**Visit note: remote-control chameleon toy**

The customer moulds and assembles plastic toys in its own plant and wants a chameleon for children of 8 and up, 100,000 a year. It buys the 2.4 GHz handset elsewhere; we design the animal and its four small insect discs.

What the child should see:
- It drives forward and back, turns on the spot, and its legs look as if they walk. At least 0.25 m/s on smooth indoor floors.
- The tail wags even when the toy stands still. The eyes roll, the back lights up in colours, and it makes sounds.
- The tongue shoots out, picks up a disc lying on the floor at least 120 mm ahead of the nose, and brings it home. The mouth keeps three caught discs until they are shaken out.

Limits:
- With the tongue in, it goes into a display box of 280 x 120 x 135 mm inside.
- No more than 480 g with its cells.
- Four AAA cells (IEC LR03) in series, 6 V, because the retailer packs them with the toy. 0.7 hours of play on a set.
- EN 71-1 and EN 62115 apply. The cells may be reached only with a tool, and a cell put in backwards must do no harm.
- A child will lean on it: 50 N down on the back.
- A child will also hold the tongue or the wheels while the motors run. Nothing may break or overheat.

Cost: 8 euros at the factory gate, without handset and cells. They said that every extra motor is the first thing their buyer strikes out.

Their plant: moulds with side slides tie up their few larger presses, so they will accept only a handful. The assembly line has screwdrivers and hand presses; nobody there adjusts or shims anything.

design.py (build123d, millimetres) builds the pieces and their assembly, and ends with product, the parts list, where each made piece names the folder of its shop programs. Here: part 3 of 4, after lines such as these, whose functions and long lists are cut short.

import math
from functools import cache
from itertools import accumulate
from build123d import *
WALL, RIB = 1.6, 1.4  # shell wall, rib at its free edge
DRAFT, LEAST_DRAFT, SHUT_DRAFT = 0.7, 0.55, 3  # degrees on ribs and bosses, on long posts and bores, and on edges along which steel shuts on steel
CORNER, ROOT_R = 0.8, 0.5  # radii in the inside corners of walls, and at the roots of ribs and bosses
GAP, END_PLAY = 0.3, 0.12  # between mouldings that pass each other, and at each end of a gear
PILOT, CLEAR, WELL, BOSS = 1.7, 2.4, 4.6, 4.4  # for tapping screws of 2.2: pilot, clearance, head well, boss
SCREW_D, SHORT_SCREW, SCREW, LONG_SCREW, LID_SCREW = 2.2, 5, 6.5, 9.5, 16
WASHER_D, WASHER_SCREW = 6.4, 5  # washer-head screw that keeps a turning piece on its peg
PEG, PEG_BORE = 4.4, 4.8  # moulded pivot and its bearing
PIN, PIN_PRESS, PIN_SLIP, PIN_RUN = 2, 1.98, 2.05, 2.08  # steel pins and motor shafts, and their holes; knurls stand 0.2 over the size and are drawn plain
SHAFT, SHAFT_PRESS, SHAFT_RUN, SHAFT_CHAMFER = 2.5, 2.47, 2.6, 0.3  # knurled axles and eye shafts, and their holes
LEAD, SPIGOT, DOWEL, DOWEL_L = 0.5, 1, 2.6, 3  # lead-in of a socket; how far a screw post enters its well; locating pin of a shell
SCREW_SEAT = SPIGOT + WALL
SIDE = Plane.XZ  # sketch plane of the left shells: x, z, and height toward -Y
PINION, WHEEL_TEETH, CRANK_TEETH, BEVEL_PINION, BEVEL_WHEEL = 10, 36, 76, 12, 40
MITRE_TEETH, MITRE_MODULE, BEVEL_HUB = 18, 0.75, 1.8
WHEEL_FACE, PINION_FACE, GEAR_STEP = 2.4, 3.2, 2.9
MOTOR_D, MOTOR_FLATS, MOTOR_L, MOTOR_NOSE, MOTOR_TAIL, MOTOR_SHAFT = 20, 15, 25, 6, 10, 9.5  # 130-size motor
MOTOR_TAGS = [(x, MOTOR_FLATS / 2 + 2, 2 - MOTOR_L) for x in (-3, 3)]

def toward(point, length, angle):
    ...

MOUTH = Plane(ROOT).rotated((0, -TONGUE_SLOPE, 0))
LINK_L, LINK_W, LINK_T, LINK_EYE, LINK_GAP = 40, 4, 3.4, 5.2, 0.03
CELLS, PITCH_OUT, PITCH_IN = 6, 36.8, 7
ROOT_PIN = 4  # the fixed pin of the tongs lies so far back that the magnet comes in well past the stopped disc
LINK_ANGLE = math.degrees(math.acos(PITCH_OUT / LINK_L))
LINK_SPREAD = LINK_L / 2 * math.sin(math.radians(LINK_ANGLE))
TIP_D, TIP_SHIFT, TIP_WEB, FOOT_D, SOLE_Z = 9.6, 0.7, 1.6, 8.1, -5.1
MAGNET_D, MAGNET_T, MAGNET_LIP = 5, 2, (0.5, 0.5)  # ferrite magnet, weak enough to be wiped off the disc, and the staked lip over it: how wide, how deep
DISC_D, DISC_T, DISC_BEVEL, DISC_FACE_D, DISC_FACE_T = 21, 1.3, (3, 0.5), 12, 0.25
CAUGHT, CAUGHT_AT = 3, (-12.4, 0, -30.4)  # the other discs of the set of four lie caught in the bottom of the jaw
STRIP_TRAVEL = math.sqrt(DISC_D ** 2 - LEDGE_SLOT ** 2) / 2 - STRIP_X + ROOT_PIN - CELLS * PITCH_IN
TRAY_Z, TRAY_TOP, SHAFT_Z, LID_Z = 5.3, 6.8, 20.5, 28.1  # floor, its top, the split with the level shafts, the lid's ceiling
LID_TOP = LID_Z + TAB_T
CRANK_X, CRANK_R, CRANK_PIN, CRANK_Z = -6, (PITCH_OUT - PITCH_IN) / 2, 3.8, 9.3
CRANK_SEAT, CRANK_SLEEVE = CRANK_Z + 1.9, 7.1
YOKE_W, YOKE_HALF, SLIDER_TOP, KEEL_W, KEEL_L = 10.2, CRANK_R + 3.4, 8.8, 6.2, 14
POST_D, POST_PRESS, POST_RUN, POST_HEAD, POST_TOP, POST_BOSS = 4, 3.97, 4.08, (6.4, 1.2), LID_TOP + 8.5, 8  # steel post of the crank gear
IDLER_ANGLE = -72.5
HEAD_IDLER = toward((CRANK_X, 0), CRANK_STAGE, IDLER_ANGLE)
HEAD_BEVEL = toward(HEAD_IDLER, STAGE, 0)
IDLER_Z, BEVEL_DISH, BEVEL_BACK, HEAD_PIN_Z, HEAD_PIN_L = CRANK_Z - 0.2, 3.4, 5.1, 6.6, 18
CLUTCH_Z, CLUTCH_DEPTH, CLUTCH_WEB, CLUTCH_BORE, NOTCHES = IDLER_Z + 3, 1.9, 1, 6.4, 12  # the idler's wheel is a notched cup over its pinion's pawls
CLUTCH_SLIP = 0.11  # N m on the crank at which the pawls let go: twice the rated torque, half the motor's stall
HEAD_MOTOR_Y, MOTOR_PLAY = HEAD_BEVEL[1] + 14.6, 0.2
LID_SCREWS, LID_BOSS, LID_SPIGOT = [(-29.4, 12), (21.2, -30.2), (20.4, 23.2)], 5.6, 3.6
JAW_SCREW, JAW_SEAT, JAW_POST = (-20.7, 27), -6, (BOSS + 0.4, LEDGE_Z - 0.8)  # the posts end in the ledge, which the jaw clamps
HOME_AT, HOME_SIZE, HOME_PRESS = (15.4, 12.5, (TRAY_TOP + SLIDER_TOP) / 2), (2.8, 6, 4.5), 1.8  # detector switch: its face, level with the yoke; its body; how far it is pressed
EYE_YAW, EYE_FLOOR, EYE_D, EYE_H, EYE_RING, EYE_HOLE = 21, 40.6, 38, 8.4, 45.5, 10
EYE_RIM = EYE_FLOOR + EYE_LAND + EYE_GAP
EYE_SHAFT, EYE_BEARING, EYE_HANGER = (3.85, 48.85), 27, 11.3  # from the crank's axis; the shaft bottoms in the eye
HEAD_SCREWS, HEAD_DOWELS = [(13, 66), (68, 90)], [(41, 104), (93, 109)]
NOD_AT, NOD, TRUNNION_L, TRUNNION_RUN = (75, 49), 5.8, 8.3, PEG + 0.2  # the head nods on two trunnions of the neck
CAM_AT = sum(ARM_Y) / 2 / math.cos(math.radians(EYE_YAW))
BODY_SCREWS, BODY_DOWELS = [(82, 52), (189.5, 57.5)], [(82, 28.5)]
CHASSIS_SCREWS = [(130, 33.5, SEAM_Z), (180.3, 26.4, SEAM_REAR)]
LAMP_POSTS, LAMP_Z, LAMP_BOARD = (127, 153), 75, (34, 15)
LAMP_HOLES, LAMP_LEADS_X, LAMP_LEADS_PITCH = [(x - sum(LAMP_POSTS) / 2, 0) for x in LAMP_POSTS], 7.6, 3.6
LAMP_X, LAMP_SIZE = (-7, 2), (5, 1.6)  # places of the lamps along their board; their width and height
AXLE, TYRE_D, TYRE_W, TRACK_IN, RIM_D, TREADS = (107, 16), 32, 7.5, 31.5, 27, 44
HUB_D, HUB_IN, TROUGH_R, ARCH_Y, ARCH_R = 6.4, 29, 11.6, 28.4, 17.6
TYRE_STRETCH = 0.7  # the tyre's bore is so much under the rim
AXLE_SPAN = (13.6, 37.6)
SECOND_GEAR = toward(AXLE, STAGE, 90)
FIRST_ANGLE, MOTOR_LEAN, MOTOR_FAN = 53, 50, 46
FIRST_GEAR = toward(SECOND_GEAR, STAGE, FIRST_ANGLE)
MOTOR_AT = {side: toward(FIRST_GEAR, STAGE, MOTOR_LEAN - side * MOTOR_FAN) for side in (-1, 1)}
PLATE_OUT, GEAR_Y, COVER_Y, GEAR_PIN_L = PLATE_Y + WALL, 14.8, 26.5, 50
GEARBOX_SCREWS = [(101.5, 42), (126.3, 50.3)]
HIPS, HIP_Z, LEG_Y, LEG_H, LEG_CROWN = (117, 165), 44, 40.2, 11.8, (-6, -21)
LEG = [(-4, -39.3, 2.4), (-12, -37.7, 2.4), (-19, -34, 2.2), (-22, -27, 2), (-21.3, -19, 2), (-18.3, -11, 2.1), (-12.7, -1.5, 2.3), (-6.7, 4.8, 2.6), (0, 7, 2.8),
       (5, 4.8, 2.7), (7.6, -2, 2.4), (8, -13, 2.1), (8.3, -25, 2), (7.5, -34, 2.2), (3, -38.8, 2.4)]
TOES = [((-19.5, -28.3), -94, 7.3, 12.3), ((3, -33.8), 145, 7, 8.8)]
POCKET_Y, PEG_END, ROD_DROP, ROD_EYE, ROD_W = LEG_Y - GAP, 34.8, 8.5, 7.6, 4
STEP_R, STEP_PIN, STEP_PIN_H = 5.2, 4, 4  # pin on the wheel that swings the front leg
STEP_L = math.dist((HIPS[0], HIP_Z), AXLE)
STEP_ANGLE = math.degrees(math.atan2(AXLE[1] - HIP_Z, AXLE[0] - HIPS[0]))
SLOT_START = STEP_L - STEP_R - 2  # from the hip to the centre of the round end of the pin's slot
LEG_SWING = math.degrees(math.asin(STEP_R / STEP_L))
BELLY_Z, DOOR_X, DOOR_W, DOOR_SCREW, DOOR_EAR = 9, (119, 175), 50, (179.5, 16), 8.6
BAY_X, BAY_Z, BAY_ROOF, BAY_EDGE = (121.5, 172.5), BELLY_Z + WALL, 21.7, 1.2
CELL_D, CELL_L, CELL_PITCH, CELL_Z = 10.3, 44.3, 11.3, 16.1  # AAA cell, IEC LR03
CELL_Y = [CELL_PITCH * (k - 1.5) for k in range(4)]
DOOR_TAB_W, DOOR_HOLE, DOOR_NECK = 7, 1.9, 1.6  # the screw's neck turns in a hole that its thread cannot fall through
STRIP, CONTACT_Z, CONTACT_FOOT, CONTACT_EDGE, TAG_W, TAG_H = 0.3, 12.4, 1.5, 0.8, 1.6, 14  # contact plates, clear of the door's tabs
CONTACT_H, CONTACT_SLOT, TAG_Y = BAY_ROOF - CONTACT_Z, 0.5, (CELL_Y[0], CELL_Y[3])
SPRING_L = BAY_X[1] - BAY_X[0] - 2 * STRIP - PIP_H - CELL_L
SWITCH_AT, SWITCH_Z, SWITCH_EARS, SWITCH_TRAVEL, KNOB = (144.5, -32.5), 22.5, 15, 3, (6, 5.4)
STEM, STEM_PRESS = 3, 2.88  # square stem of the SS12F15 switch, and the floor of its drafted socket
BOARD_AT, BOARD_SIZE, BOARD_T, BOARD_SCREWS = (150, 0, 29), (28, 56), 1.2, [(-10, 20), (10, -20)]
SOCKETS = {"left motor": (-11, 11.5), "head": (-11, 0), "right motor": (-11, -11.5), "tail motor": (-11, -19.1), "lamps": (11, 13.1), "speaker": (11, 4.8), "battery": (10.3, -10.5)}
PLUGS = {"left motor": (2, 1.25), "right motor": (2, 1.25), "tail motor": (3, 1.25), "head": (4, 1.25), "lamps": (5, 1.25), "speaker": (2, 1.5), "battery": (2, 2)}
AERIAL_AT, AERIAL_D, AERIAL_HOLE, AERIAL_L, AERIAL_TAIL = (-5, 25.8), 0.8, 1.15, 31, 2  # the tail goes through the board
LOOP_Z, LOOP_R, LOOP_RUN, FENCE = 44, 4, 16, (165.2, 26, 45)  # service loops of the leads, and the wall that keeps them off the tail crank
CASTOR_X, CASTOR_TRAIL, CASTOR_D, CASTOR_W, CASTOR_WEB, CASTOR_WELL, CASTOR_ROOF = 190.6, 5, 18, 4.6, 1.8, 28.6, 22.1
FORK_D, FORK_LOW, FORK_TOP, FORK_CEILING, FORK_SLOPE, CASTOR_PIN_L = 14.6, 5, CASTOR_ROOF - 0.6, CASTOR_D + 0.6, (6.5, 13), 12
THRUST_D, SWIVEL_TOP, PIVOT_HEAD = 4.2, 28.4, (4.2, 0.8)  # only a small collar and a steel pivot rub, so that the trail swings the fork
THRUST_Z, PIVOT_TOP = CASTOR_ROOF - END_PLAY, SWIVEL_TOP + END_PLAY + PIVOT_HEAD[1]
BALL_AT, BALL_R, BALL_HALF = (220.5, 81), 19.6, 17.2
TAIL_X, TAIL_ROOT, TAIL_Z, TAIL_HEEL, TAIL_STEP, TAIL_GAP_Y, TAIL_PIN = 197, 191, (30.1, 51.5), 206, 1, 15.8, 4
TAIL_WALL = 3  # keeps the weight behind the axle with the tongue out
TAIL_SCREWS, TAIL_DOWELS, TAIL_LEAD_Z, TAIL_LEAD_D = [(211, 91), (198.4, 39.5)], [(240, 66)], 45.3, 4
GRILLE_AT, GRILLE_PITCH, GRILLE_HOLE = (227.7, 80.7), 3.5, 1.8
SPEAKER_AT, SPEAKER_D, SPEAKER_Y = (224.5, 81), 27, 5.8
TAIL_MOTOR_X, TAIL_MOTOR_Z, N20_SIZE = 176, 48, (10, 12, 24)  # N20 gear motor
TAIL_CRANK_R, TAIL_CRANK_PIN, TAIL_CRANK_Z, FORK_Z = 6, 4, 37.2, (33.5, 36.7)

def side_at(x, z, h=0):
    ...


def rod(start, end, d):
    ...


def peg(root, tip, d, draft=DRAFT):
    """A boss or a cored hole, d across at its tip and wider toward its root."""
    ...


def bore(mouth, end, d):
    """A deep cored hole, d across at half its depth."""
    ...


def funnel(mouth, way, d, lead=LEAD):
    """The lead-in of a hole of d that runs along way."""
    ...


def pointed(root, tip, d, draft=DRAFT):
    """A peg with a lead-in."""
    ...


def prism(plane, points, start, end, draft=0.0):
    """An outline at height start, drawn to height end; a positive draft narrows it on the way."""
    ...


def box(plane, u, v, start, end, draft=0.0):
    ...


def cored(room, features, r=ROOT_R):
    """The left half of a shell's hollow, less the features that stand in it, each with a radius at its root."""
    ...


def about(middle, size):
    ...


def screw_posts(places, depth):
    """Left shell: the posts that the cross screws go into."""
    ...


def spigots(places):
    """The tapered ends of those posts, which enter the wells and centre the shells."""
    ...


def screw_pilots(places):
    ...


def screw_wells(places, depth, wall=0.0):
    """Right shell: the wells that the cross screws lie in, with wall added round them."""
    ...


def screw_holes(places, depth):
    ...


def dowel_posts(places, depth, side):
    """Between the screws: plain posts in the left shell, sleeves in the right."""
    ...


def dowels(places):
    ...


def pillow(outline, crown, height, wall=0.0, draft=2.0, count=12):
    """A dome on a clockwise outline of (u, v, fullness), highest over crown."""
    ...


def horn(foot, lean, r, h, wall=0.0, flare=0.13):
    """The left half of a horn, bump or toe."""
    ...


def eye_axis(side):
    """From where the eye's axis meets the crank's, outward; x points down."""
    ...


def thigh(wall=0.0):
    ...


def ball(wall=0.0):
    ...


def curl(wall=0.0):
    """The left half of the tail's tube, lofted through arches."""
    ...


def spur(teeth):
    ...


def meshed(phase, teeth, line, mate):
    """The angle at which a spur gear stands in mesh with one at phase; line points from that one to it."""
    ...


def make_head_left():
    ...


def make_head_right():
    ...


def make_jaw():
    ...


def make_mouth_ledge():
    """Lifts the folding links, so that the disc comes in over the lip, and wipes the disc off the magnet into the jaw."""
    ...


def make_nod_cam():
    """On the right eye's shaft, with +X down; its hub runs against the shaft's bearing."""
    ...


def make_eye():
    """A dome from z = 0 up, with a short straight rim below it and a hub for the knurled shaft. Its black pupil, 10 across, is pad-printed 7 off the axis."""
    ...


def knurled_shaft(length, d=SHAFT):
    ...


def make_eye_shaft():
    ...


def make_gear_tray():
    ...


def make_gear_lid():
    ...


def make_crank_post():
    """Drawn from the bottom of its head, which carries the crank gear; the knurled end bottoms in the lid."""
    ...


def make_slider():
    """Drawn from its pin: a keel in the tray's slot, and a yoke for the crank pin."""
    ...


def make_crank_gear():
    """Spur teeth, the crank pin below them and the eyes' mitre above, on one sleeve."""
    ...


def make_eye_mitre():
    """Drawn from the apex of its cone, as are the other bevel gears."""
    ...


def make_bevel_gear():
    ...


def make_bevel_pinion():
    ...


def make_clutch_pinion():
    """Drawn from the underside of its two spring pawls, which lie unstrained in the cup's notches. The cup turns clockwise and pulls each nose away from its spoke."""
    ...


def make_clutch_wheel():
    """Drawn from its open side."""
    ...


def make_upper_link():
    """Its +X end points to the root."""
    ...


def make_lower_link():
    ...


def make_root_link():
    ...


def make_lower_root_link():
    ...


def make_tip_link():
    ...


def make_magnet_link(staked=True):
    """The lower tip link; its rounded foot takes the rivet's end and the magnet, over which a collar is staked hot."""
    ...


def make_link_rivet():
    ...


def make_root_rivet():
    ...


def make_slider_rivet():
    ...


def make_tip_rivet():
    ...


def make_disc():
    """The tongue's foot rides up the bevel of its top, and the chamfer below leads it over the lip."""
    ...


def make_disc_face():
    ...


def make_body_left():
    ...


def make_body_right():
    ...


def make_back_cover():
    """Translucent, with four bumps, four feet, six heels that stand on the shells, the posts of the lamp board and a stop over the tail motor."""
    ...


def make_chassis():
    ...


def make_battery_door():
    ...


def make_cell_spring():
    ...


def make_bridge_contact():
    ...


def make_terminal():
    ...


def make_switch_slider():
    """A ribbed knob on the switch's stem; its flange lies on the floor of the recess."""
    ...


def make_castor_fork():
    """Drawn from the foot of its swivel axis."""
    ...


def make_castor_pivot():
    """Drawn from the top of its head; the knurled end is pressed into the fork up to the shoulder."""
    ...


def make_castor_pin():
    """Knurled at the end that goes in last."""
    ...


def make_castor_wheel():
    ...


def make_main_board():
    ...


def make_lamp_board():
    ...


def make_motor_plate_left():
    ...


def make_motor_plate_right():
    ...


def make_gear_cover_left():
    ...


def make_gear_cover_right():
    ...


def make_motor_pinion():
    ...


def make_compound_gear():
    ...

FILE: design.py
def make_axle_gear():
    with BuildPart() as gear:
        extrude(spur(WHEEL_TEETH), WHEEL_FACE, dir=(0, 0, 1))
        Cylinder(SHAFT / 2 + 1.5, COVER_Y - WALL - GAP - GEAR_Y - 2 * GEAR_STEP, align=(Align.CENTER, Align.CENTER, Align.MIN))
        Hole(SHAFT_PRESS / 2)
        chamfer(gear.edges().group_by(Axis.Z)[-1].sort_by(SortBy.RADIUS)[0], GAP)
    return gear.part


def make_axle():
    return knurled_shaft(AXLE_SPAN[1] - AXLE_SPAN[0])


def make_wheel():
    """Drawn from the tyre's inner face, with the pin that swings the leg on +X."""
    with BuildPart() as pockets:
        with BuildSketch(Plane.XY.offset(TYRE_W)) as between:
            Circle(RIM_D / 2 - RIB)
            Circle(HUB_D / 2 - GAP, mode=Mode.SUBTRACT)
            with PolarLocations(0, 2, angular_range=180):
                Rectangle(RIM_D, RIB, mode=Mode.SUBTRACT)
            with Locations((STEP_R / 2, 0)):
                SlotCenterToCenter(STEP_R, STEP_PIN + 0.4, mode=Mode.SUBTRACT)
            fillet(between.vertices(), CORNER + 0.2)
        extrude(amount=WALL - 1 - TYRE_W, taper=DRAFT)
        fillet(pockets.edges().group_by(Axis.Z)[0], CORNER)
    with BuildPart() as wheel:
        add([rod((0, 0, -1), (0, 0, 0), RIM_D + 2), peg((0, 0, 0), (0, 0, TYRE_W), RIM_D), rod((0, 0, 0), (0, 0, HUB_IN - TRACK_IN), HUB_D)])
        add(pockets.part, mode=Mode.SUBTRACT)
        pin_end = LEG_Y + STEP_PIN_H - TRACK_IN
        add(pointed((STEP_R, 0, TYRE_W), (STEP_R, 0, pin_end), STEP_PIN - 0.1, LEAST_DRAFT))
        add([rod((0, 0, -5), (0, 0, AXLE_SPAN[1] - TRACK_IN), SHAFT_PRESS), bore((STEP_R, 0, pin_end), (STEP_R, 0, 4), 1.3)], mode=Mode.SUBTRACT)
        chamfer(wheel.edges().group_by(Axis.Z)[0].sort_by(SortBy.RADIUS)[0], 0.3)
    return wheel.part


def make_tyre():
    with BuildPart() as tyre:
        Cylinder(TYRE_D / 2, TYRE_W, align=(Align.CENTER, Align.CENTER, Align.MIN))
        chamfer(tyre.edges().filter_by(GeomType.CIRCLE), 0.4)
        with BuildSketch():
            with PolarLocations(TYRE_D / 2 + 0.1, TREADS, 180 / TREADS):
                Circle(0.62)
        extrude(amount=TYRE_W, mode=Mode.SUBTRACT)
        add(peg((0, 0, 0), (0, 0, TYRE_W), RIM_D - TYRE_STRETCH), mode=Mode.SUBTRACT)
    return tyre.part


# ================================================================ legs
def step_plane():
    """x runs from the hip down the slot in which the wheel's pin works."""
    return Plane((0, 0, 0), x_dir=side_at(*toward((0, 0), 1, STEP_ANGLE)), z_dir=(0, -1, 0))


def step_slot(grow, depth, draft):
    """That slot, with a round end toward the hip."""
    with BuildSketch(step_plane()) as slot:
        with Locations((SLOT_START + STEP_L / 2, 0)):
            SlotCenterToCenter(STEP_L, STEP_PIN + 0.4 + 2 * grow)
    return Solid.extrude_taper(slot.sketch.face(), (0, -depth, 0), draft)


def step_notch(grow=0.0):
    """The slot's open end in the sole."""
    plane, w, run = step_plane(), STEP_PIN + GAP + 2 * grow, (STEP_L + STEP_R + 2, 2 * STEP_L)
    ends = [plane.from_local_coords((s, 0, STEP_PIN_H - 0.5)) for s in run]
    return rod(*ends, w) + box(plane, run, about(0, w), STEP_PIN_H - 0.5, -1, -SHUT_DRAFT)


def leg(hand):
    hub, ends = [(0, 0), (0, -ROD_DROP)], PEG_END - LEG_Y
    ribs, lead_in = step_slot(RIB, LEG_H, -DRAFT), step_slot(LEAD, 1, 35)
    with BuildPart() as slot:
        add(SIDE * pillow(LEG, toward((0, 0), SLOT_START + 1, STEP_ANGLE), LEG_H, WALL, count=8))
        add(step_slot(0, LEG_H, DRAFT), mode=Mode.INTERSECT)
        fillet([edge for edge in slot.edges(Select.NEW) if (edge @ 0.5).Y < -0.01], ROOT_R)
    with BuildPart() as room:
        add(cored(thigh(WALL), [ribs, *(peg(side_at(*p, LEG_H), side_at(*p, ends), PEG, LEAST_DRAFT) for p in hub)]))
        add([*(horn(*t, WALL) - ribs for t in TOES), slot.part, lead_in & thigh(WALL)])
    with BuildPart() as shell:
        add([thigh(), *(horn(*t) for t in TOES)])
        add(room.part, mode=Mode.SUBTRACT)
        add(step_notch(), mode=Mode.SUBTRACT)
        add([peg(side_at(*p), side_at(*p, ends), PEG, LEAST_DRAFT) for p in hub])
        add([bore(side_at(*p, ends), side_at(*p, 3), PILOT) for p in hub], mode=Mode.SUBTRACT)
        if hand > 0:
            mirror(about=SIDE, mode=Mode.REPLACE)
    return shell.part


def make_leg_a():
    """Front left and rear right."""
    return leg(-1)


def make_leg_b():
    """Front right and rear left."""
    return leg(1)


def make_tie_rod():
    span = HIPS[1] - HIPS[0]
    with BuildPart() as bar:
        with BuildSketch():
            Rectangle(span, ROD_W)
            with GridLocations(span, 1, 2, 1):
                Circle(ROD_EYE / 2)
                Circle(PEG_BORE / 2 - 0.05, mode=Mode.SUBTRACT)
        extrude(amount=POCKET_Y - WALL - PEG_END - 0.5)
    return bar.part


# ================================================================ tail
def tail_trim(wall=0.0):
    """What is taken off the tube's root so that it swings in the body: a flat front, and flats below and above that end in V-shaped steps."""
    def corners(h):
        heel, front, sole, top = TAIL_HEEL + 0.35 * h + wall, TAIL_ROOT + 0.02 * h + wall, TAIL_Z[0] + 0.02 * h + wall, TAIL_Z[1] - TAIL_STEP - 0.02 * h - wall
        return [(x, z, h) for x, z in ((180, 15), (heel, 15), (heel, sole), (front, sole), (front, top), (heel, top), (heel, 58), (180, 58))]
    return SIDE * Solid.make_loft([Wire.make_polygon(corners(h)) for h in (-1, 20)], ruled=True)


@cache
def tail_form(wall=0.0):
    return curl(wall).fuse(ball(wall)) - tail_trim(wall)

def tail_prong():
    """One side of the fork that the tail crank's pin works in."""
    slot, tip = TAIL_CRANK_PIN / 2 + 0.12, TAIL_MOTOR_X - TAIL_CRANK_R - 2.5
    plan = [(TAIL_ROOT + 1, 0), (TAIL_MOTOR_X + TAIL_CRANK_R + 3.5, 0), (TAIL_MOTOR_X + TAIL_CRANK_R + 2, -slot), (tip, -slot), (tip + 0.1, -slot - 2.5), (TAIL_ROOT + 1, -slot - 7.5)]
    return prism(Plane.XY, plan, *FORK_Z) & box(SIDE, (tip - 1, TAIL_ROOT + 2), (FORK_Z[0] + 0.2, FORK_Z[1] - 0.01), 0, 11, DRAFT)


def tail_half(side):
    with BuildPart() as room:
        add(tail_form(TAIL_WALL))
        add(screw_posts(TAIL_SCREWS, 18) if side < 0 else screw_wells(TAIL_SCREWS, 18, RIB), mode=Mode.SUBTRACT)
        add(dowel_posts(TAIL_DOWELS, 14, side), mode=Mode.SUBTRACT)
        if side < 0:  # ring that the speaker is glued on
            seat = peg(side_at(*SPEAKER_AT, 18), side_at(*SPEAKER_AT, SPEAKER_Y), SPEAKER_D) - peg(side_at(*SPEAKER_AT, SPEAKER_Y), side_at(*SPEAKER_AT, 18), SPEAKER_D - 3)
            add(seat, mode=Mode.SUBTRACT)
    with BuildPart() as pins:
        add([rod((TAIL_X, 0, TAIL_Z[0] - 2.3), (TAIL_X, 0, TAIL_Z[1] + 2.4), TAIL_PIN), rod((TAIL_X, 0, TAIL_Z[0] - 0.7), (TAIL_X, 0, TAIL_Z[1] + 0.7), TAIL_PIN + 2.4)])
        split(bisect_by=SIDE)
    with BuildPart() as half:
        add([tail_form(), pins.part, tail_prong()])
        add(room.part, mode=Mode.SUBTRACT)
        add(rod((TAIL_ROOT - 1, 0, TAIL_LEAD_Z), (TAIL_ROOT + TAIL_WALL + 1, 0, TAIL_LEAD_Z), TAIL_LEAD_D), mode=Mode.SUBTRACT)  # for the speaker's leads
        if side < 0:
            add([*spigots(TAIL_SCREWS), *dowels(TAIL_DOWELS)])
        add(screw_pilots(TAIL_SCREWS) if side < 0 else screw_holes(TAIL_SCREWS, 19), mode=Mode.SUBTRACT)
        if side < 0:
            with BuildSketch(SIDE.offset(SPEAKER_Y + 1)):
                with Locations([(GRILLE_AT[0] + i * GRILLE_PITCH, GRILLE_AT[1] + j * GRILLE_PITCH) for i in range(-2, 3) for j in range(-2, 3) if abs(i) + abs(j) <= 2]):
                    Circle(GRILLE_HOLE / 2)
            extrude(amount=BALL_HALF, mode=Mode.SUBTRACT)
        else:
            mirror(about=SIDE, mode=Mode.REPLACE)
    return half.part


def make_tail_left():
    return tail_half(-1)


def make_tail_right():
    return tail_half(1)


def make_tail_crank():
    with BuildPart() as crank:
        with BuildSketch():
            with Locations((TAIL_CRANK_R / 2, 0)):
                SlotCenterToCenter(TAIL_CRANK_R, 6.2)
        extrude(amount=2)
        add([peg((0, 0, 2), (0, 0, 7), 5.8), peg((TAIL_CRANK_R, 0, 0), (TAIL_CRANK_R, 0, FORK_Z[0] - TAIL_CRANK_Z), TAIL_CRANK_PIN - 0.08)])
        with BuildSketch():  # D-bore for the N20's shaft of 3 with a flat at 2.5
            Circle(1.47)
            with Locations((0, 2)):
                Rectangle(4, 2.04, mode=Mode.SUBTRACT)
        extrude(amount=7, mode=Mode.SUBTRACT)
        add(funnel((0, 0, 7), (0, 0, -1), 3, GAP), mode=Mode.SUBTRACT)
    return crank.part


# ================================================================ bought parts
def make_motor():
    """130-size can with its two solder tags; the shaft points to +z from the front face."""
    with BuildPart() as can:
        with BuildSketch():
            Circle(MOTOR_D / 2)
            Rectangle(MOTOR_D, MOTOR_FLATS, mode=Mode.INTERSECT)
        extrude(amount=-MOTOR_L)
        add([rod((0, 0, 0), (0, 0, 1.6), MOTOR_NOSE), rod((0, 0, -MOTOR_L), (0, 0, -MOTOR_L - 2), MOTOR_TAIL)])
        add([box(Plane.XY, about(x, 1.6), (y - 2.5, y), z - 0.2, z + 0.2) for x, y, z in MOTOR_TAGS])
        add(rod((0, 0, 2), (0, 0, -MOTOR_L), PIN + 0.06), mode=Mode.SUBTRACT)
    return can.part


def make_motor_shaft():
    with BuildPart() as shaft:
        add(rod((0, 0, 0.1 - MOTOR_L), (0, 0, MOTOR_SHAFT), PIN))
    return shaft.part


def make_tail_motor():
    with BuildPart() as case:
        add(box(Plane.XY, about(0, N20_SIZE[0]), about(0, N20_SIZE[1]), 0, -9))
        with BuildSketch():
            Circle(N20_SIZE[1] / 2 - 0.01)
            Rectangle(N20_SIZE[0], N20_SIZE[1], mode=Mode.INTERSECT)
        extrude(amount=-N20_SIZE[2])
        add([rod((0, 0, 0), (0, 0, 0.7), 4), *(box(Plane.XY, about(0, 1.5), about(y, 0.3), -N20_SIZE[2], -N20_SIZE[2] - 1.5) for y in (-4, 4))])
        add(rod((0, 0, 1), (0, 0, -8), 3.06), mode=Mode.SUBTRACT)
    return case.part


def make_tail_motor_shaft():
    with BuildPart() as shaft:
        add(rod((0, 0, -7.9), (0, 0, 10), 3))
        add(box(Plane.XY, about(0, 4), (-2, -1), 2, 10), mode=Mode.SUBTRACT)
    return shaft.part


def make_speaker():
    with BuildPart() as speaker:
        with BuildSketch(Plane.XZ):
            Polygon((0, -0.6), (SPEAKER_D / 2 - 1.6, -0.6), (SPEAKER_D / 2 - 1.6, 0), (SPEAKER_D / 2, 0), (SPEAKER_D / 2, -1.8), (7.5, -3), (7.5, -5), (0, -5), align=None)
        revolve()
    return speaker.part


def make_power_switch():
    """SS12F15 slide switch, its face on z = 0 and its three tags above."""
    with BuildPart() as switch:
        add([box(Plane.XY, about(0, 10.6), about(0, 5.6), 0, 5), box(Plane.XY, about(0, SWITCH_EARS + 4.4), about(0, 5.6), 0, 0.5)])
        add([box(Plane.XY, about(x, 0.5), about(0, 1.6), 5, 7.5) for x in (-3, 0, 3)])
        add([box(Plane.XY, about(0, 3 + SWITCH_TRAVEL), about(0, 3.1), 0, 2), *(rod((x, 0, 0), (x, 0, 1), CLEAR) for x in about(0, SWITCH_EARS))], mode=Mode.SUBTRACT)
    return switch.part


def make_switch_stem():
    with BuildPart() as stem:
        add(box(Plane.XY, about(0, STEM), about(0, STEM), -5, 1.95))
    return stem.part


def make_home_switch():
    """Detector switch; its plunger looks along +z."""
    high, wide, deep = HOME_SIZE
    with BuildPart() as switch:
        add([box(Plane.XY, about(0, high), about(0, wide), 0, -deep), *(box(Plane.XY, about(0, 0.4), about(y, 0.8), -deep, -deep - 1.8) for y in (-1, 1))])
        add(rod((0, 0, 0), (0, 0, 0.3 - deep), 1.7), mode=Mode.SUBTRACT)
    return switch.part


def make_home_plunger():
    with BuildPart() as plunger:
        add(rod((0, 0, 2.8 - HOME_SIZE[2]), (0, 0, HOME_AT[0] - CRANK_X - CRANK_R - YOKE_W / 2 + HOME_PRESS), 1.6))
    return plunger.part


def make_aerial():
    """A quarter wave at 2.4 GHz above the board's top, which is at z = 0."""
    with BuildPart() as wire:
        add(rod((0, 0, -AERIAL_TAIL), (0, 0, AERIAL_L), AERIAL_D))
    return wire.part


def make_lamp():
    """Three-colour lamp, drawn from the board's top."""
    w, h = LAMP_SIZE
    with BuildPart() as lamp:
        add(box(Plane.XY, about(0, w), about(0, w), 0, h))
    return lamp.part


def make_cell():
    with BuildPart() as cell:
        Cylinder(CELL_D / 2, CELL_L - 1.2, align=(Align.CENTER, Align.CENTER, Align.MIN))
        chamfer(cell.edges().filter_by(GeomType.CIRCLE), 0.4)
        Cylinder(1.85, CELL_L, align=(Align.CENTER, Align.CENTER, Align.MIN))
    return cell.part


def make_magnet():
    with BuildPart() as magnet:
        Cylinder(MAGNET_D / 2, MAGNET_T, align=(Align.CENTER, Align.CENTER, Align.MIN))
        chamfer(magnet.edges().filter_by(GeomType.CIRCLE), 0.1)
    return magnet.part


def make_pin(length):
    with BuildPart() as pin:
        Cylinder(PIN / 2, length, align=(Align.CENTER, Align.CENTER, Align.MIN))
        chamfer(pin.edges().filter_by(GeomType.CIRCLE), 0.2)
    return pin.part


def make_screw(length, washer=False, captive=False):
    """Pan-head tapping screw with a cross recess: plain, with a washer head, or necked so that it stays in the door."""
    neck = [(SCREW_D / 2, -WALL - 0.2), (DOOR_NECK / 2, -WALL - 0.2), (DOOR_NECK / 2, 0)] if captive else [(SCREW_D / 2, 0)]
    head = [(WASHER_D / 2, 0), (WASHER_D / 2, 0.6), (2.1, 0.6), (1.5, 1.7), (0, 1.7)] if washer else [(2.1, 0), (2.1, 1.06), (1.4, 1.83), (0, 1.83)]
    with BuildPart() as screw:
        with BuildSketch(Plane.XZ):
            Polygon((0, -length), (0.2, -length), (SCREW_D / 2, 1.76 - length), *neck, *head, align=None)
        revolve()
        with BuildSketch(Plane.XY.offset(0.9)):
            Rectangle(2.1, 0.5)
            Rectangle(0.5, 2.1)
        extrude(amount=1, mode=Mode.SUBTRACT)
    return screw.part


# ================================================================ places
def in_mouth(x, y, z, turn=0.0):
    return MOUTH.location * Pos(x, y, z) * Rot(0, 0, turn)


def mouth_at(x, y, z):
    return MOUTH.from_local_coords((x, y, z))


def across(side, at, y, angle=0.0):
    """On an axis along Y at (x, z): z points outward on that side, and x along angle."""
    return Plane((at[0], side * y, at[1]), x_dir=side_at(*toward((0, 0), 1, angle)), z_dir=(0, side, 0)).location


def facing(at, z_dir, x_dir):
    return Plane(at, x_dir=x_dir, z_dir=z_dir).location


def flat_link(x, y, turn, upper):
    """Upper links lie on their wide face, lower ones under it."""
    return in_mouth(x, y, LINK_GAP, turn) if upper else in_mouth(x, y, -LINK_GAP, turn) * Rot(180, 0, 0)


def drive_train(side):
    """The angles at which axle gear, second gear, first gear and pinion stand in mesh."""
    second = meshed(0, WHEEL_TEETH, 90, PINION)
    first = meshed(second, WHEEL_TEETH, FIRST_ANGLE, PINION)
    return 0, second, first, meshed(first, WHEEL_TEETH, MOTOR_LEAN - side * MOTOR_FAN, PINION)


def lead(colour, *points):
    """A stranded wire through points of the frame; a point of another body comes as (body, point), and one with a set direction as an axis."""
    bodies, stations = zip(*(p if isinstance(p, tuple) and isinstance(p[0], str) else ("frame", p) for p in points))
    at = [p.position if isinstance(p, Axis) else Vector(p) for p in stations]
    runs = [(b - a).normalized() for a, b in zip(at, at[1:])]
    ways = [p.direction if isinstance(p, Axis) else (a + b).normalized() for p, a, b in zip(stations, runs[:1] + runs, runs + runs[-1:])]
    return {"d": 1, "finish": colour + " plastic", "through": [[body, tuple(p), tuple(way)] for body, p, way in zip(bodies, at, ways)]}


def into(name, pin, rise=7):
    """The last stretch of a wire: straight down into its pin of a socket on the main board."""
    (x, y), (pins, pitch) = SOCKETS[name], PLUGS[name]
    pad = Vector(BOARD_AT) + Vector(x, y + (pin - (pins - 1) / 2) * pitch, BOARD_T)
    return [pad + Vector(0, 0, rise), pad]


def looped(name, pin, runs, aside=0.0):
    """That stretch with a service loop before it, folded in level runs over the board: it reaches the socket with the belly 50 lower."""
    bend, pad = into(name, pin, LOOP_Z - LOOP_R - BOARD_AT[2] - BOARD_T)
    way, down = Vector(math.copysign(1, SOCKETS[name][0]), 0, 0), Vector(0, 0, -1)
    points = [Axis(bend, down), pad]
    for k in range(runs):
        at = Vector(BOARD_AT[0], pad.Y + aside * min(k, 1), LOOP_Z + 2 * LOOP_R * k)
        turn = [Axis(at - way * (LOOP_RUN / 2 + LOOP_R) - down * LOOP_R, down), Axis(at - way * LOOP_RUN / 2, way)]
        end = at + way * LOOP_RUN / 2 if k else bend - (way + down) * LOOP_R
        points = [*(turn if k < runs - 1 else [Axis(at, way)]), Axis(end, way), *points]
        way = -way
    return points


if __name__ == "__main__":
    SIDES, UP, DOWN, ALONG = (-1, 1), Vector(0, 0, 1), Vector(0, 0, -1), Vector(0, 1, 0)
    CROSSES = range(1, CELLS)
    PIN_X = [ROOT_PIN - PITCH_OUT * k for k in range(CELLS + 1)]
    TIP_X = PIN_X[CELLS]
    ELBOWS = [(PIN_X[k] - PITCH_OUT / 2, side * LINK_SPREAD) for k in range(CELLS) for side in SIDES]
    idler_turn = meshed(0, CRANK_TEETH, IDLER_ANGLE, PINION)
    bevel_turn = meshed(idler_turn, WHEEL_TEETH, 0, PINION)
    head_motor = facing(mouth_at(HEAD_BEVEL[0], HEAD_MOTOR_Y, SHAFT_Z), -ALONG, MOUTH.x_dir)
    bevel_pinion = facing(mouth_at(*HEAD_BEVEL, SHAFT_Z), -ALONG, -MOUTH.z_dir) * Rot(0, 0, (180 - (bevel_turn - 90) * BEVEL_WHEEL) / BEVEL_PINION)
    eye_mitres = [eye_axis(side).location * Rot(180, 0, 0) * Rot(0, 0, side * (90 + EYE_YAW) + 180 / MITRE_TEETH) for side in SIDES]
    wheel_motors = [across(side, MOTOR_AT[side], MOTOR_L / 2, MOTOR_LEAN) for side in SIDES]
    home = facing(mouth_at(*HOME_AT), -MOUTH.x_dir, MOUTH.z_dir)
    tail_motor = facing((TAIL_MOTOR_X, 0, TAIL_MOTOR_Z), DOWN, (1, 0, 0))
    contact_at = lambda end, y, z=CONTACT_Z: facing((BAY_X[end], y, z), (1 - 2 * end, 0, 0), ALONG * (1 - 2 * end))
    minus_poles = [contact_at(k % 2, y, CELL_Z) * Pos(0, 0, STRIP) for k, y in enumerate(CELL_Y)]
    discs = [in_mouth(TIP_X, 0, SOLE_Z - DISC_T), *(in_mouth(*CAUGHT_AT) * Pos(0, 0, DISC_T * k) for k in range(CAUGHT))]
    lamp_board = Pos(sum(LAMP_POSTS) / 2, 0, LAMP_Z)

    motor, motor_shaft, compound_gear = make_motor(), make_motor_shaft(), make_compound_gear()
    screw, short_screw, long_screw, lid_screw = (make_screw(length) for length in (SCREW, SHORT_SCREW, LONG_SCREW, LID_SCREW))
    washer_screw, link_rivet = make_screw(WASHER_SCREW, washer=True), make_link_rivet()
    leg_a, leg_b, bridge = make_leg_a(), make_leg_b(), make_bridge_contact()
    upper_link, lower_link, disc, disc_face, cell_spring = make_upper_link(), make_lower_link(), make_disc(), make_disc_face(), make_cell_spring()
    eye, eye_shaft, eye_mitre, cell = make_eye(), make_eye_shaft(), make_eye_mitre(), make_cell()
    pinion, axle_gear, axle, wheel, tyre = make_motor_pinion(), make_axle_gear(), make_axle(), make_wheel(), make_tyre()
    gear_shaft, gear_pin, tie_rod, terminal, lamp = make_pin(GEAR_PIN_L), make_pin(HEAD_PIN_L), make_tie_rod(), make_terminal(), make_lamp()

    assembly = Compound(children=[
        Pos() * make_chassis(),  # Chassis-1
        Pos() * make_body_left(),  # Body left-1
        Pos() * make_body_right(),  # Body right-1
        Pos() * make_back_cover(),  # Back cover-1
        Pos() * make_battery_door(),  # Battery door-1
        Pos() * make_head_left(),  # Head left-1
        Pos() * make_head_right(),  # Head right-1
        MOUTH.location * make_jaw(),  # Jaw-1
        MOUTH.location * make_mouth_ledge(),  # Mouth ledge-1
        *[eye_axis(side).offset(EYE_RIM).location * eye for side in SIDES],  # Eye
        *[eye_axis(side).offset(EYE_SHAFT[0]).location * eye_shaft for side in SIDES],  # Eye shaft
        *[place * eye_mitre for place in eye_mitres],  # Eye mitre
        eye_axis(1).offset(CAM_AT).location * make_nod_cam(),  # Nod cam-1
        MOUTH.location * make_gear_tray(),  # Gear tray-1
        MOUTH.location * make_gear_lid(),  # Gear lid-1
        in_mouth(PIN_X[1], 0, 0) * make_slider(),  # Slider-1
        in_mouth(CRANK_X, 0, 0) * make_crank_gear(),  # Crank gear-1
        in_mouth(CRANK_X, 0, CRANK_SEAT - END_PLAY - POST_HEAD[1]) * make_crank_post(),  # Crank post-1
        in_mouth(*HEAD_IDLER, CLUTCH_Z, idler_turn) * make_clutch_pinion(),  # Clutch pinion-1
        in_mouth(*HEAD_IDLER, CLUTCH_Z, idler_turn) * make_clutch_wheel(),  # Clutch wheel-1
        in_mouth(*HEAD_BEVEL, SHAFT_Z, bevel_turn) * make_bevel_gear(),  # Bevel gear-1
        bevel_pinion * make_bevel_pinion(),  # Bevel pinion-1
        *[in_mouth(*p, HEAD_PIN_Z) * gear_pin for p in (HEAD_IDLER, HEAD_BEVEL)],  # Gear pin
        home * make_home_switch(),  # Home switch-1
        home * make_home_plunger(),  # Home plunger-1
        *[flat_link(PIN_X[k], 0, LINK_ANGLE, True) * upper_link for k in CROSSES],  # Upper link
        *[flat_link(PIN_X[k], 0, -LINK_ANGLE, False) * lower_link for k in CROSSES],  # Lower link
        flat_link(ROOT_PIN, 0, 180 + LINK_ANGLE, True) * make_root_link(),  # Root link-1
        flat_link(ROOT_PIN, 0, 180 - LINK_ANGLE, False) * make_lower_root_link(),  # Lower root link-1
        flat_link(TIP_X, 0, LINK_ANGLE, True) * make_tip_link(),  # Tip link-1
        flat_link(TIP_X, 0, -LINK_ANGLE, False) * make_magnet_link(),  # Magnet link-1
        *[in_mouth(*p, -LINK_GAP) * link_rivet for p in ELBOWS],  # Link rivet
        *[in_mouth(PIN_X[k], 0, -LINK_GAP) * link_rivet for k in CROSSES[1:]],  # Link rivet
        in_mouth(ROOT_PIN, 0, -LINK_GAP) * make_root_rivet(),  # Root rivet-1
        in_mouth(PIN_X[1], 0, -LINK_GAP) * make_slider_rivet(),  # Slider rivet-1
        in_mouth(TIP_X, 0, -LINK_GAP) * make_tip_rivet(),  # Tip rivet-1
        in_mouth(TIP_X, 0, SOLE_Z + MAGNET_LIP[1]) * make_magnet(),  # Magnet-1
        *[place * disc for place in discs],  # Disc
        *[place * Pos(0, 0, DISC_T - DISC_FACE_T) * disc_face for place in discs],  # Disc face
        Pos() * make_motor_plate_left(),  # Motor plate left-1
        Pos() * make_motor_plate_right(),  # Motor plate right-1
        Pos() * make_gear_cover_left(),  # Gear cover left-1
        Pos() * make_gear_cover_right(),  # Gear cover right-1
        *[place * motor for place in (*wheel_motors, head_motor)],  # Motor
        *[place * motor_shaft for place in (*wheel_motors, head_motor)],  # Motor shaft
        *[across(side, MOTOR_AT[side], GEAR_Y - 0.3, drive_train(side)[3]) * pinion for side in SIDES],  # Motor pinion
        *[across(side, FIRST_GEAR, GEAR_Y, drive_train(side)[2]) * compound_gear for side in SIDES],  # Compound gear
        *[across(side, SECOND_GEAR, GEAR_Y + GEAR_STEP, drive_train(side)[1]) * compound_gear for side in SIDES],  # Compound gear
        *[across(side, AXLE, GEAR_Y + 2 * GEAR_STEP) * axle_gear for side in SIDES],  # Axle gear
        *[across(1, p, -GEAR_PIN_L / 2) * gear_shaft for p in (FIRST_GEAR, SECOND_GEAR)],  # Gear shaft
        *[across(side, AXLE, AXLE_SPAN[0]) * axle for side in SIDES],  # Axle
        *[across(side, AXLE, TRACK_IN, STEP_ANGLE + 90 + side * 90) * wheel for side in SIDES],  # Wheel
        *[across(side, AXLE, TRACK_IN, -90) * tyre for side in SIDES],  # Tyre
        Pos(HIPS[0], -LEG_Y, HIP_Z) * leg_a,  # Leg A-1
        Pos(HIPS[1], LEG_Y, HIP_Z) * Rot(0, 0, 180) * leg_a,  # Leg A-2
        Pos(HIPS[0], LEG_Y, HIP_Z) * leg_b,  # Leg B-1
        Pos(HIPS[1], -LEG_Y, HIP_Z) * Rot(0, 0, 180) * leg_b,  # Leg B-2
        *[across(side, (sum(HIPS) / 2, HIP_Z - ROD_DROP), PEG_END + 0.2) * tie_rod for side in SIDES],  # Tie rod
        Pos() * make_tail_left(),  # Tail left-1
        Pos() * make_tail_right(),  # Tail right-1
        across(-1, SPEAKER_AT, SPEAKER_Y) * make_speaker(),  # Speaker-1
        tail_motor * make_tail_motor(),  # Tail motor-1
        tail_motor * Rot(0, 0, 180) * make_tail_motor_shaft(),  # Tail motor shaft-1
        Pos(TAIL_MOTOR_X, 0, TAIL_CRANK_Z) * Rot(0, 0, 180) * make_tail_crank(),  # Tail crank-1
        Pos(CASTOR_X, 0, 0) * make_castor_fork(),  # Castor fork-1
        Pos(CASTOR_X, 0, PIVOT_TOP) * Rot(180, 0, 0) * make_castor_pivot(),  # Castor pivot-1
        across(1, (CASTOR_X + CASTOR_TRAIL, CASTOR_D / 2), 0) * make_castor_wheel(),  # Castor wheel-1
        across(1, (CASTOR_X + CASTOR_TRAIL, CASTOR_D / 2), -CASTOR_PIN_L / 2) * make_castor_pin(),  # Castor pin-1
        *[contact_at(end, y) * bridge for end, y in ((0, -CELL_PITCH), (0, CELL_PITCH), (1, 0))],  # Bridge contact
        *[contact_at(1, y) * terminal for y in TAG_Y],  # Terminal
        *[place * cell_spring for place in minus_poles],  # Cell spring
        *[place * Pos(0, 0, SPRING_L) * cell for place in minus_poles],  # Cell
        Pos(*SWITCH_AT, SWITCH_Z) * make_power_switch(),  # Power switch-1
        Pos(SWITCH_AT[0] - SWITCH_TRAVEL / 2, SWITCH_AT[1], SWITCH_Z) * make_switch_stem(),  # Switch stem-1
        Pos(SWITCH_AT[0] - SWITCH_TRAVEL / 2, SWITCH_AT[1], 0) * make_switch_slider(),  # Switch slider-1
        Pos(*BOARD_AT) * make_main_board(),  # Main board-1
        Pos(*BOARD_AT) * Pos(*AERIAL_AT, BOARD_T) * make_aerial(),  # Aerial-1
        lamp_board * make_lamp_board(),  # Lamp board-1
        *[lamp_board * Pos(x, 0, BOARD_T) * lamp for x in LAMP_X],  # Lamp
        *[across(1, p, SCREW_SEAT) * screw for p in (*HEAD_SCREWS, *BODY_SCREWS, *TAIL_SCREWS)],  # Shell screw
        *[Pos(x, side * y, z - WALL) * Rot(180, 0, 0) * screw for x, y, z in CHASSIS_SCREWS for side in SIDES],  # Chassis screw
        Pos(*DOOR_SCREW, BELLY_Z) * Rot(180, 0, 0) * make_screw(SCREW, captive=True),  # Door screw-1
        *[Pos(*BOARD_AT) * Pos(*p, BOARD_T) * screw for p in BOARD_SCREWS],  # Board screw
        *[Pos(x, 0, LAMP_Z) * Rot(180, 0, 0) * screw for x in LAMP_POSTS],  # Board screw
        *[Pos(x, SWITCH_AT[1], SWITCH_Z + 0.5) * short_screw for x in about(SWITCH_AT[0], SWITCH_EARS)],  # Switch screw
        *[across(side, p, PLATE_OUT + WALL) * long_screw for side in SIDES for p in GEARBOX_SCREWS],  # Gearbox screw
        *[in_mouth(JAW_SCREW[0], side * JAW_SCREW[1], JAW_SEAT - WALL) * Rot(180, 0, 0) * long_screw for side in SIDES],  # Jaw screw
        *[in_mouth(*p, LID_TOP) * lid_screw for p in LID_SCREWS],  # Lid screw
        *[across(-side, (x, z), -PEG_END) * washer_screw for side in SIDES for x in HIPS for z in (HIP_Z, HIP_Z - ROD_DROP)],  # Washer screw
    ])

    def copies(name, *numbers):
        return [f"{name}-{n}" for n in numbers]

    def made(names, material, finish, **more):
        return {name: {"folder": name.lower().replace(" ", "_"), "material": material, "finish": finish, **more} for name in names}

    def joint(name, on, moves, at, axis, kind="hinge", **more):
        return {"name": name, "type": kind, "on": on, "moves": moves, "at": tuple(at), "axis": tuple(axis), **more}

    def put(names, way=None, travel=30, **more):
        return {"put": [names] if isinstance(names, str) else names, **({"from": tuple(way), "travel": travel} if way else {}), **more}

    def tag(place, point):
        return (place * Pos(*point)).position

    WHITE, GREEN, GEAR = "#f2f2f0 plastic", "#9fd400 plastic", "#efe9d5 plastic"
    NORMAL, NAMES = MOUTH.z_dir, {-1: "left", 1: "right"}
    MOTOR_UNIT, N20_UNIT = "130-size brushed DC motor 3-6 V, 0.25 A, at most 0.15 A at 0.2 mN m, with suppressor and knurled shaft", "N20 gear motor 6 V 100:1, 0.1 A"
    SLIDE_UNIT, HOME_UNIT = "slide switch 2 A, SS12F15 outline", "side-push detector switch 6 x 4.5 x 2.8, travel 2.5"
    WHEEL_RATIO = (WHEEL_TEETH / PINION) ** 3
    STRIKE_RATIO = CRANK_TEETH / PINION * WHEEL_TEETH / PINION * BEVEL_WHEEL / BEVEL_PINION
    MOTOR_RATED, MOTOR_STALL, MOTOR_SPEED, EFFICIENCY = 0.0008, 0.0035, 8000 * 6, 0.7  # N m, N m, degrees a second
    DISCS, SPRUNG = range(1, len(discs) + 1), {1: "Bridge contact-1", 2: "Bridge contact-3", 3: "Bridge contact-2", 4: "Terminal-2"}
    LEGS = {-1: ("Leg A-1", "Leg B-2"), 1: ("Leg B-1", "Leg A-2")}

    bodies = {"frame": ["Chassis-1"],
              "head": ["Gear tray-1", "Gear lid-1", "Head left-1", "Head right-1", "Jaw-1", "Mouth ledge-1", "Crank post-1", "Motor-3", "Home switch-1",
                       *copies("Gear pin", 1, 2), *copies("Lid screw", 1, 2, 3), *copies("Shell screw", 1, 2), *copies("Jaw screw", 1, 2), *copies("Disc", *DISCS[1:]), *copies("Disc face", *DISCS[1:])],
              "slider": ["Slider-1"], "crank": ["Crank gear-1"], "idler": ["Clutch pinion-1", "Clutch wheel-1"], "bevel": ["Bevel gear-1"],
              "head rotor": ["Motor shaft-3", "Bevel pinion-1"], "plunger": ["Home plunger-1"],
              "upper 0": ["Root link-1"], "lower 0": ["Lower root link-1", "Link rivet-2", "Root rivet-1"],
              f"upper {CELLS}": ["Tip link-1"], f"lower {CELLS}": ["Magnet link-1", f"Link rivet-{2 * CELLS - 1}", "Tip rivet-1", "Magnet-1"], "disc": ["Disc-1", "Disc face-1"],
              "tail": ["Tail left-1", "Tail right-1", "Speaker-1", *copies("Shell screw", 5, 6)], "tail crank": ["Tail crank-1", "Tail motor shaft-1"],
              "castor": ["Castor fork-1", "Castor pin-1", "Castor pivot-1"], "rear wheel": ["Castor wheel-1"], "switch": ["Switch slider-1", "Switch stem-1"]}
    joints = [
        joint("nod", "frame", "head", side_at(*NOD_AT), -ALONG, range=[0, NOD]),
        joint("strike", "head", "crank", mouth_at(CRANK_X, 0, CRANK_SEAT + 3), NORMAL),
        joint("tongue", "head", "slider", mouth_at(PIN_X[1], 0, TRAY_TOP), MOUTH.x_dir, "slide", range=[0, PITCH_OUT - PITCH_IN]),
        joint("head idler", "head", "idler", mouth_at(*HEAD_IDLER, IDLER_Z + 3), NORMAL),
        joint("head bevel", "head", "bevel", mouth_at(*HEAD_BEVEL, SHAFT_Z - BEVEL_BACK), NORMAL),
        joint("head rotor", "head", "head rotor", head_motor.position, ALONG),
        joint("home switch", "head", "plunger", home.position, MOUTH.x_dir, "slide", range=[0, 2.5]),
        joint("tail crank", "frame", "tail crank", tail_motor.position, UP),
        joint("tail", "frame", "tail", (TAIL_X, 0, sum(TAIL_Z) / 2), UP, range=[-17, 17]),
        joint("castor swivel", "frame", "castor", (CASTOR_X, 0, SWIVEL_TOP - 2), UP),
        joint("rear wheel", "castor", "rear wheel", (CASTOR_X + CASTOR_TRAIL, 0, CASTOR_D / 2), ALONG),
        joint("power switch", "frame", "switch", (*SWITCH_AT, SWITCH_Z), (1, 0, 0), "slide", range=[0, SWITCH_TRAVEL], holds_by=["Power switch-1", "Switch stem-1"])]
    loops = [{"between": ["slider", "crank"], "type": "slot", "at": tuple(mouth_at(CRANK_X - CRANK_R, 0, SLIDER_TOP - 1)), "axis": tuple(NORMAL), "along": tuple(ALONG)},
             {"between": ["tail", "tail crank"], "type": "slot", "at": (TAIL_MOTOR_X - TAIL_CRANK_R, 0, sum(FORK_Z) / 2), "axis": tuple(UP), "along": (1, 0, 0)}]
    couples = [{"follows": "head idler", "drive": "strike", "ratio": -CRANK_TEETH / PINION, "between": ["Clutch pinion-1", "Crank gear-1"]},
               {"follows": "head bevel", "drive": "head idler", "ratio": -WHEEL_TEETH / PINION, "between": ["Bevel gear-1", "Clutch wheel-1"]},
               {"follows": "head rotor", "drive": "head bevel", "ratio": BEVEL_WHEEL / BEVEL_PINION, "between": ["Bevel pinion-1", "Bevel gear-1"]}]
    drives = [{"joint": "strike", "by": ["Motor-3", "Motor shaft-3"], "rated": MOTOR_RATED * STRIKE_RATIO * EFFICIENCY, "peak": CLUTCH_SLIP, "speed": MOTOR_SPEED / STRIKE_RATIO},
              {"joint": "tail crank", "by": ["Tail motor-1", "Tail motor shaft-1"], "rated": 0.02, "peak": 0.07, "speed": 720}]

    # Pinions, gears, cam, wheels and eyes are pressed on knurls, to a stop in the tool. All plain bearings are greased; the axles rub on their ABS bores at 0.02 m/s and under 1 MPa.
    joins = [["Bevel pinion-1", "Motor shaft-3", "press"], ["Tail crank-1", "Tail motor shaft-1", "press"], ["Switch slider-1", "Switch stem-1", "press"],
             ["Castor pin-1", "Castor fork-1", "press"], ["Castor pivot-1", "Castor fork-1", "press"], ["Speaker-1", "Tail left-1", "glue"], ["Magnet-1", "Magnet link-1", "stake"],
             ["Aerial-1", "Main board-1", "solder"], ["Lamp-1", "Lamp board-1", "solder"], ["Lamp-2", "Lamp board-1", "solder"], ["Crank post-1", "Gear lid-1", "press"], ["Nod cam-1", "Eye shaft-2", "press"], ["Home switch-1", "Gear tray-1", "press"],
             ["Battery door-1", "Chassis-1", "snap"], *([f"Disc face-{n}", f"Disc-{n}", "glue"] for n in DISCS), *([f"Disc-{n}", f"Disc-{n - 1}" if n > 2 else "Jaw-1", "rests"] for n in DISCS[1:]),
             *([f"Cell spring-{n}", plate, "solder"] for n, plate in SPRUNG.items()), *([plate, "Chassis-1", "press"] for plate in (*SPRUNG.values(), "Terminal-1"))]

    # The tongs: each link hangs on the front end of one in the other layer, and the pin of each crossing closes a loop.
    # They run out level, over the disc. Then the head nods by its weight, and the links' sag alone brings the foot within 2.5 of a disc, from where the magnet takes it.
    for layer, other, side in (("upper", "lower", 1), ("lower", "upper", -1)):
        joints.append(joint(f"{layer} link 0", "head", f"{layer} 0", mouth_at(ROOT_PIN, 0, 0), NORMAL))
        joints.append(joint(f"{layer} link 1", "slider", f"{layer} 1", mouth_at(PIN_X[1], 0, 0), NORMAL))
        loops.append({"between": [f"{other} 0", f"{layer} 1"], "at": tuple(mouth_at(ROOT_PIN - PITCH_OUT / 2, side * LINK_SPREAD, 0)), "axis": tuple(NORMAL)})
        for k in CROSSES:
            bodies[f"{layer} {k}"] = [f"{layer.title()} link-{k}"]
            joints.append(joint(f"{layer} link {k + 1}", f"{other} {k}", f"{layer} {k + 1}", mouth_at(PIN_X[k] - PITCH_OUT / 2, side * LINK_SPREAD, 0), NORMAL))
    for k in range(2, CELLS + 1):
        loops.append({"between": [f"upper {k}", f"lower {k}"], "at": tuple(mouth_at(PIN_X[k], 0, 0)), "axis": tuple(NORMAL)})
    for k in CROSSES:
        bodies[f"lower {k}"] += [*copies("Link rivet", 2 * k - 1, 2 * k + 2), f"Link rivet-{2 * CELLS + k - 1}" if k > 1 else "Slider rivet-1"]
    joints.sort(key=lambda j: int(j["name"][-1]) if " link " in j["name"] else -1)
    joins += [[name, bodies[f"lower {k}"][0], "stake"] for k in range(CELLS + 1) for name in bodies[f"lower {k}"] if "rivet" in name]
    wiped = toward((0, 0), 1, 180 + math.degrees(math.acos(PITCH_IN / LINK_L)) - LINK_ANGLE)
    joints.append(joint("disc", f"lower {CELLS}", "disc", mouth_at(TIP_X, 0, SOLE_Z), mouth_at(*wiped, 0) - MOUTH.origin, "slide", range=[0, STRIP_TRAVEL + 1], loose=True))

    for n, side in enumerate(SIDES, 1):
        name, on_axis, screws = NAMES[side], lambda p, y: (p[0], side * y, p[1]), 4 * n - 3
        train = [("wheel", AXLE, f"Axle gear-{n}"), ("second gear", SECOND_GEAR, f"Compound gear-{n + 2}"), ("first gear", FIRST_GEAR, f"Compound gear-{n}"), ("rotor", MOTOR_AT[side], f"Motor pinion-{n}")]
        for part, at, gear in train:
            bodies[f"{name} {part}"] = [gear]
            joints.append(joint(f"{name} {part}", "frame", f"{name} {part}", on_axis(at, GEAR_Y + GEAR_STEP), ALONG))
        couples += [{"follows": f"{name} {b[0]}", "drive": f"{name} {a[0]}", "ratio": -WHEEL_TEETH / PINION, "between": [b[2], a[2]]} for a, b in zip(train, train[1:])]
        drives.append({"joint": f"{name} wheel", "by": [f"Motor-{n}", f"Motor shaft-{n}"], "rated": MOTOR_RATED * WHEEL_RATIO * EFFICIENCY, "peak": MOTOR_STALL * WHEEL_RATIO * EFFICIENCY, "speed": MOTOR_SPEED / WHEEL_RATIO})
        bodies[f"{name} wheel"] += [f"Axle-{n}", f"Wheel-{n}", f"Tyre-{n}"]
        bodies[f"{name} rotor"] += [f"Motor shaft-{n}"]
        bodies[f"{name} eye"] = [f"Eye-{n}", f"Eye shaft-{n}", f"Eye mitre-{n}", *(["Nod cam-1"] if side > 0 else [])]
        bodies[f"{name} tie rod"] = [f"Tie rod-{n}"]
        for k, (end, x) in enumerate(zip(("front", "rear"), HIPS)):
            bodies[f"{name} {end} leg"] = [LEGS[side][k], *copies("Washer screw", screws + 2 * k, screws + 2 * k + 1)]
            joints.append(joint(f"{name} {end} leg", "frame", f"{name} {end} leg", on_axis((x, HIP_Z), POCKET_Y - 2), ALONG, range=[-LEG_SWING - 0.3, LEG_SWING + 0.3]))
        joints.append(joint(f"{name} tie rod", f"{name} front leg", f"{name} tie rod", on_axis((HIPS[0], HIP_Z - ROD_DROP), PEG_END + 1.5), ALONG))
        joints.append(joint(f"{name} eye", "head", f"{name} eye", eye_axis(side).offset(EYE_BEARING).origin, eye_axis(side).z_dir))
        couples.append({"follows": f"{name} eye", "drive": "strike", "ratio": 1, "between": [f"Eye mitre-{n}", "Crank gear-1"]})
        loops.append({"between": [f"{name} tie rod", f"{name} rear leg"], "at": on_axis((HIPS[1], HIP_Z - ROD_DROP), PEG_END + 1.5), "axis": tuple(ALONG)})
        loops.append({"between": [f"{name} front leg", f"{name} wheel"], "type": "slot", "at": on_axis(toward(AXLE, -side * STEP_R, STEP_ANGLE), LEG_Y + 2), "axis": tuple(ALONG),
                      "along": tuple(side_at(*toward((0, 0), 1, STEP_ANGLE)))})
        joins += [[f"{a}-{n}", f"{b}-{n}", "press"] for a, b in (("Motor pinion", "Motor shaft"), ("Axle gear", "Axle"), ("Wheel", "Axle"), ("Tyre", "Wheel"), ("Eye", "Eye shaft"), ("Eye mitre", "Eye shaft"))]

    # Supply: four AAA cells, 6 V, 0.5 A running and 1.5 A with both wheels stalled, through the slide switch (the only stop), a polarity guard and a 1.1 A resettable fuse.
    #   6 V rail: a MOSFET bridge for each wheel, one MOSFET with a freewheel diode each for head and tail (4 A parts), and the speaker's transistor.
    #   3.3 V rail, 60 mA, from the board's regulator: controller, 2.4 GHz radio, home switch, lamps.
    # Leads: cells to switch to socket "battery"; each motor, the speaker and the lamp board to the socket of its name; the home switch shares "head".
    # The controller reads a shunt under each wheel's bridge and under the tail's MOSFET, and cuts a motor that draws its stall current for a second; the head's is cut if the home switch stays silent for two.
    # It ramps every start, stop and reversal over half a second, which keeps to half the 0.25 g that would lift the castor; the wheels rest during a strike.
    # It parks the crank where the home switch lets go, 30 degrees past the inner dead centre: there a pull of 2.5 N on the tongue turns the gears and draws it out.
    switch_tags = [Vector(SWITCH_AT[0] + x, SWITCH_AT[1], SWITCH_Z + 7.5) for x in (0, -3)]
    cell_tags = [Vector(BAY_X[1] - STRIP / 2, y, CONTACT_Z + TAG_H) for y in TAG_Y]
    cables = [lead("red", cell_tags[0], (171.5, -19, 30.5), (166, -27, 34), (153, -31.5, 37), (146, -32.5, 35), switch_tags[0]),
              lead("red", switch_tags[1], (142, -32, 35), (147, -27, 39.5), (156, -16, 40.5), *into("battery", 0)),
              lead("black", cell_tags[1], (171.5, 17.5, 30.5), (167, 19, 36), (159, 19, 39), (154, 12, 39.5), (154, 0, 40), (157.5, -7, 40.5), *into("battery", 1))]
    for k, (colour, way) in enumerate((("red", -1), ("black", 1))):
        left, right, head = (tag(place, MOTOR_TAGS[k]) for place in (*wheel_motors, head_motor))
        on_head = [head, mouth_at(HEAD_BEVEL[0] + 3 * way + 2, 14, LID_TOP + 1.6), mouth_at(21, 6 + way, LID_TOP + 2), (86.8, 2 + way, 81), (87, way, 69)]
        at_home = [tag(home, (0, way, -HOME_SIZE[2] - 1.4)), mouth_at(HOME_AT[0] + HOME_SIZE[2] + 1.3, HOME_AT[1] - 0.7 - 0.6 * way, TRAY_Z + 0.1), (83.4, 8.2 - way, 59.2)]
        cables += [
            lead(colour, left, left + Vector(-0.5, -0.6, 4), (111, 9 + way, 64 - way), (125, 9 + way, 65), *looped("left motor", k, 4, -2)),
            lead(colour, right, (133.5 + 2.8 * k, -8.5 - 2 * k, 31 + 4.5 * k), (136.8, -8.5 - 2 * k, 37 + 3 * k), (137.3, -8.5 - 2 * k, 46), (142, -10 - way, 51.5), *looped("right motor", k, 2)),
            lead(colour, *(("head", p) for p in on_head), (89.5, way, 60), (97, way, 58.5), (106, way - 1, 62.5), (126, way - 1, 64), *looped("head", k, 4)),
            lead("blue", *(("head", p) for p in at_home), (87.5, 4.6 - way, 57.4), (96, 3 - way, 57.5), (106, 3 - way, 62.5), (126, 3 - way, 64), *looped("head", 3 - k, 4)),
            lead(colour, (TAIL_MOTOR_X, 4 * way, TAIL_MOTOR_Z + N20_SIZE[2] + 1.3), (172, 4 * way, 75.5), (166, -7 + 2 * way, 72), *looped("tail motor", k + 1, 3)),
            lead("yellow", ("tail", (SPEAKER_AT[0] + 5 + way, 2.6 - SPEAKER_Y, SPEAKER_AT[1] - 8.5)), ("tail", (232, way, 60)), ("tail", (220, way * 0.7, 44)), ("tail", (204, way * 0.7, 45)),
                 ("tail", (TAIL_ROOT + 1, way * 0.7, TAIL_LEAD_Z)), (187, 3 + way, 48), (182.5, 9 + way, 50.5), (170, 9 + way, 52), (166, 7 + way, 60), (160, 5 + way, 67), *looped("speaker", k, 4))]
    for k, colour in enumerate(("white", "red", "green", "blue")):
        pad = tag(lamp_board, (LAMP_LEADS_X, LAMP_LEADS_PITCH * (k - 1.5), 0))
        cables.append(lead(colour, pad, pad + Vector(-1, 2, -3.5), (143 - k, 12 + k, 70.5), (139, 14 + 1.25 * k, 65), *looped("lamps", k, 3, 3)))

    LEFT, RIGHT = -ALONG, ALONG
    order = [
        {"group": "drive", "steps": [
            {"group": "left motor", "steps": [put(["Motor-1", "Motor shaft-1"])]}, {"group": "right motor", "steps": [put(["Motor-2", "Motor shaft-2"])]},
            put("Motor plate left-1"), put(copies("Gear shaft", 1, 2), LEFT, 55), put("@left motor", RIGHT, 45), put("@right motor", RIGHT, 45), put("Motor plate right-1", RIGHT),
            *(step for n, way in ((1, LEFT), (2, RIGHT)) for step in (
                put(f"Motor pinion-{n}", way), put(f"Compound gear-{n}", way), put(f"Compound gear-{n + 2}", way),
                {"group": f"wheel {n}", "steps": [put(f"Wheel-{n}"), put(f"Tyre-{n}", way), put(f"Axle-{n}", -way), put(f"Gear cover {NAMES[2 * n - 3]}-1", -way), put(f"Axle gear-{n}", -way)]},
                put(f"@wheel {n}", way), put(copies("Gearbox screw", 2 * n - 1, 2 * n), way)))]},
        {"group": "tongs", "steps": [
            put(["Lower root link-1", *copies("Lower link", *CROSSES), "Magnet link-1"]), put(["Root link-1", *copies("Upper link", *CROSSES), "Tip link-1"], NORMAL),
            put([*copies("Link rivet", *range(1, 3 * CELLS - 1)), "Tip rivet-1"], NORMAL), put("Magnet-1", -NORMAL)]},
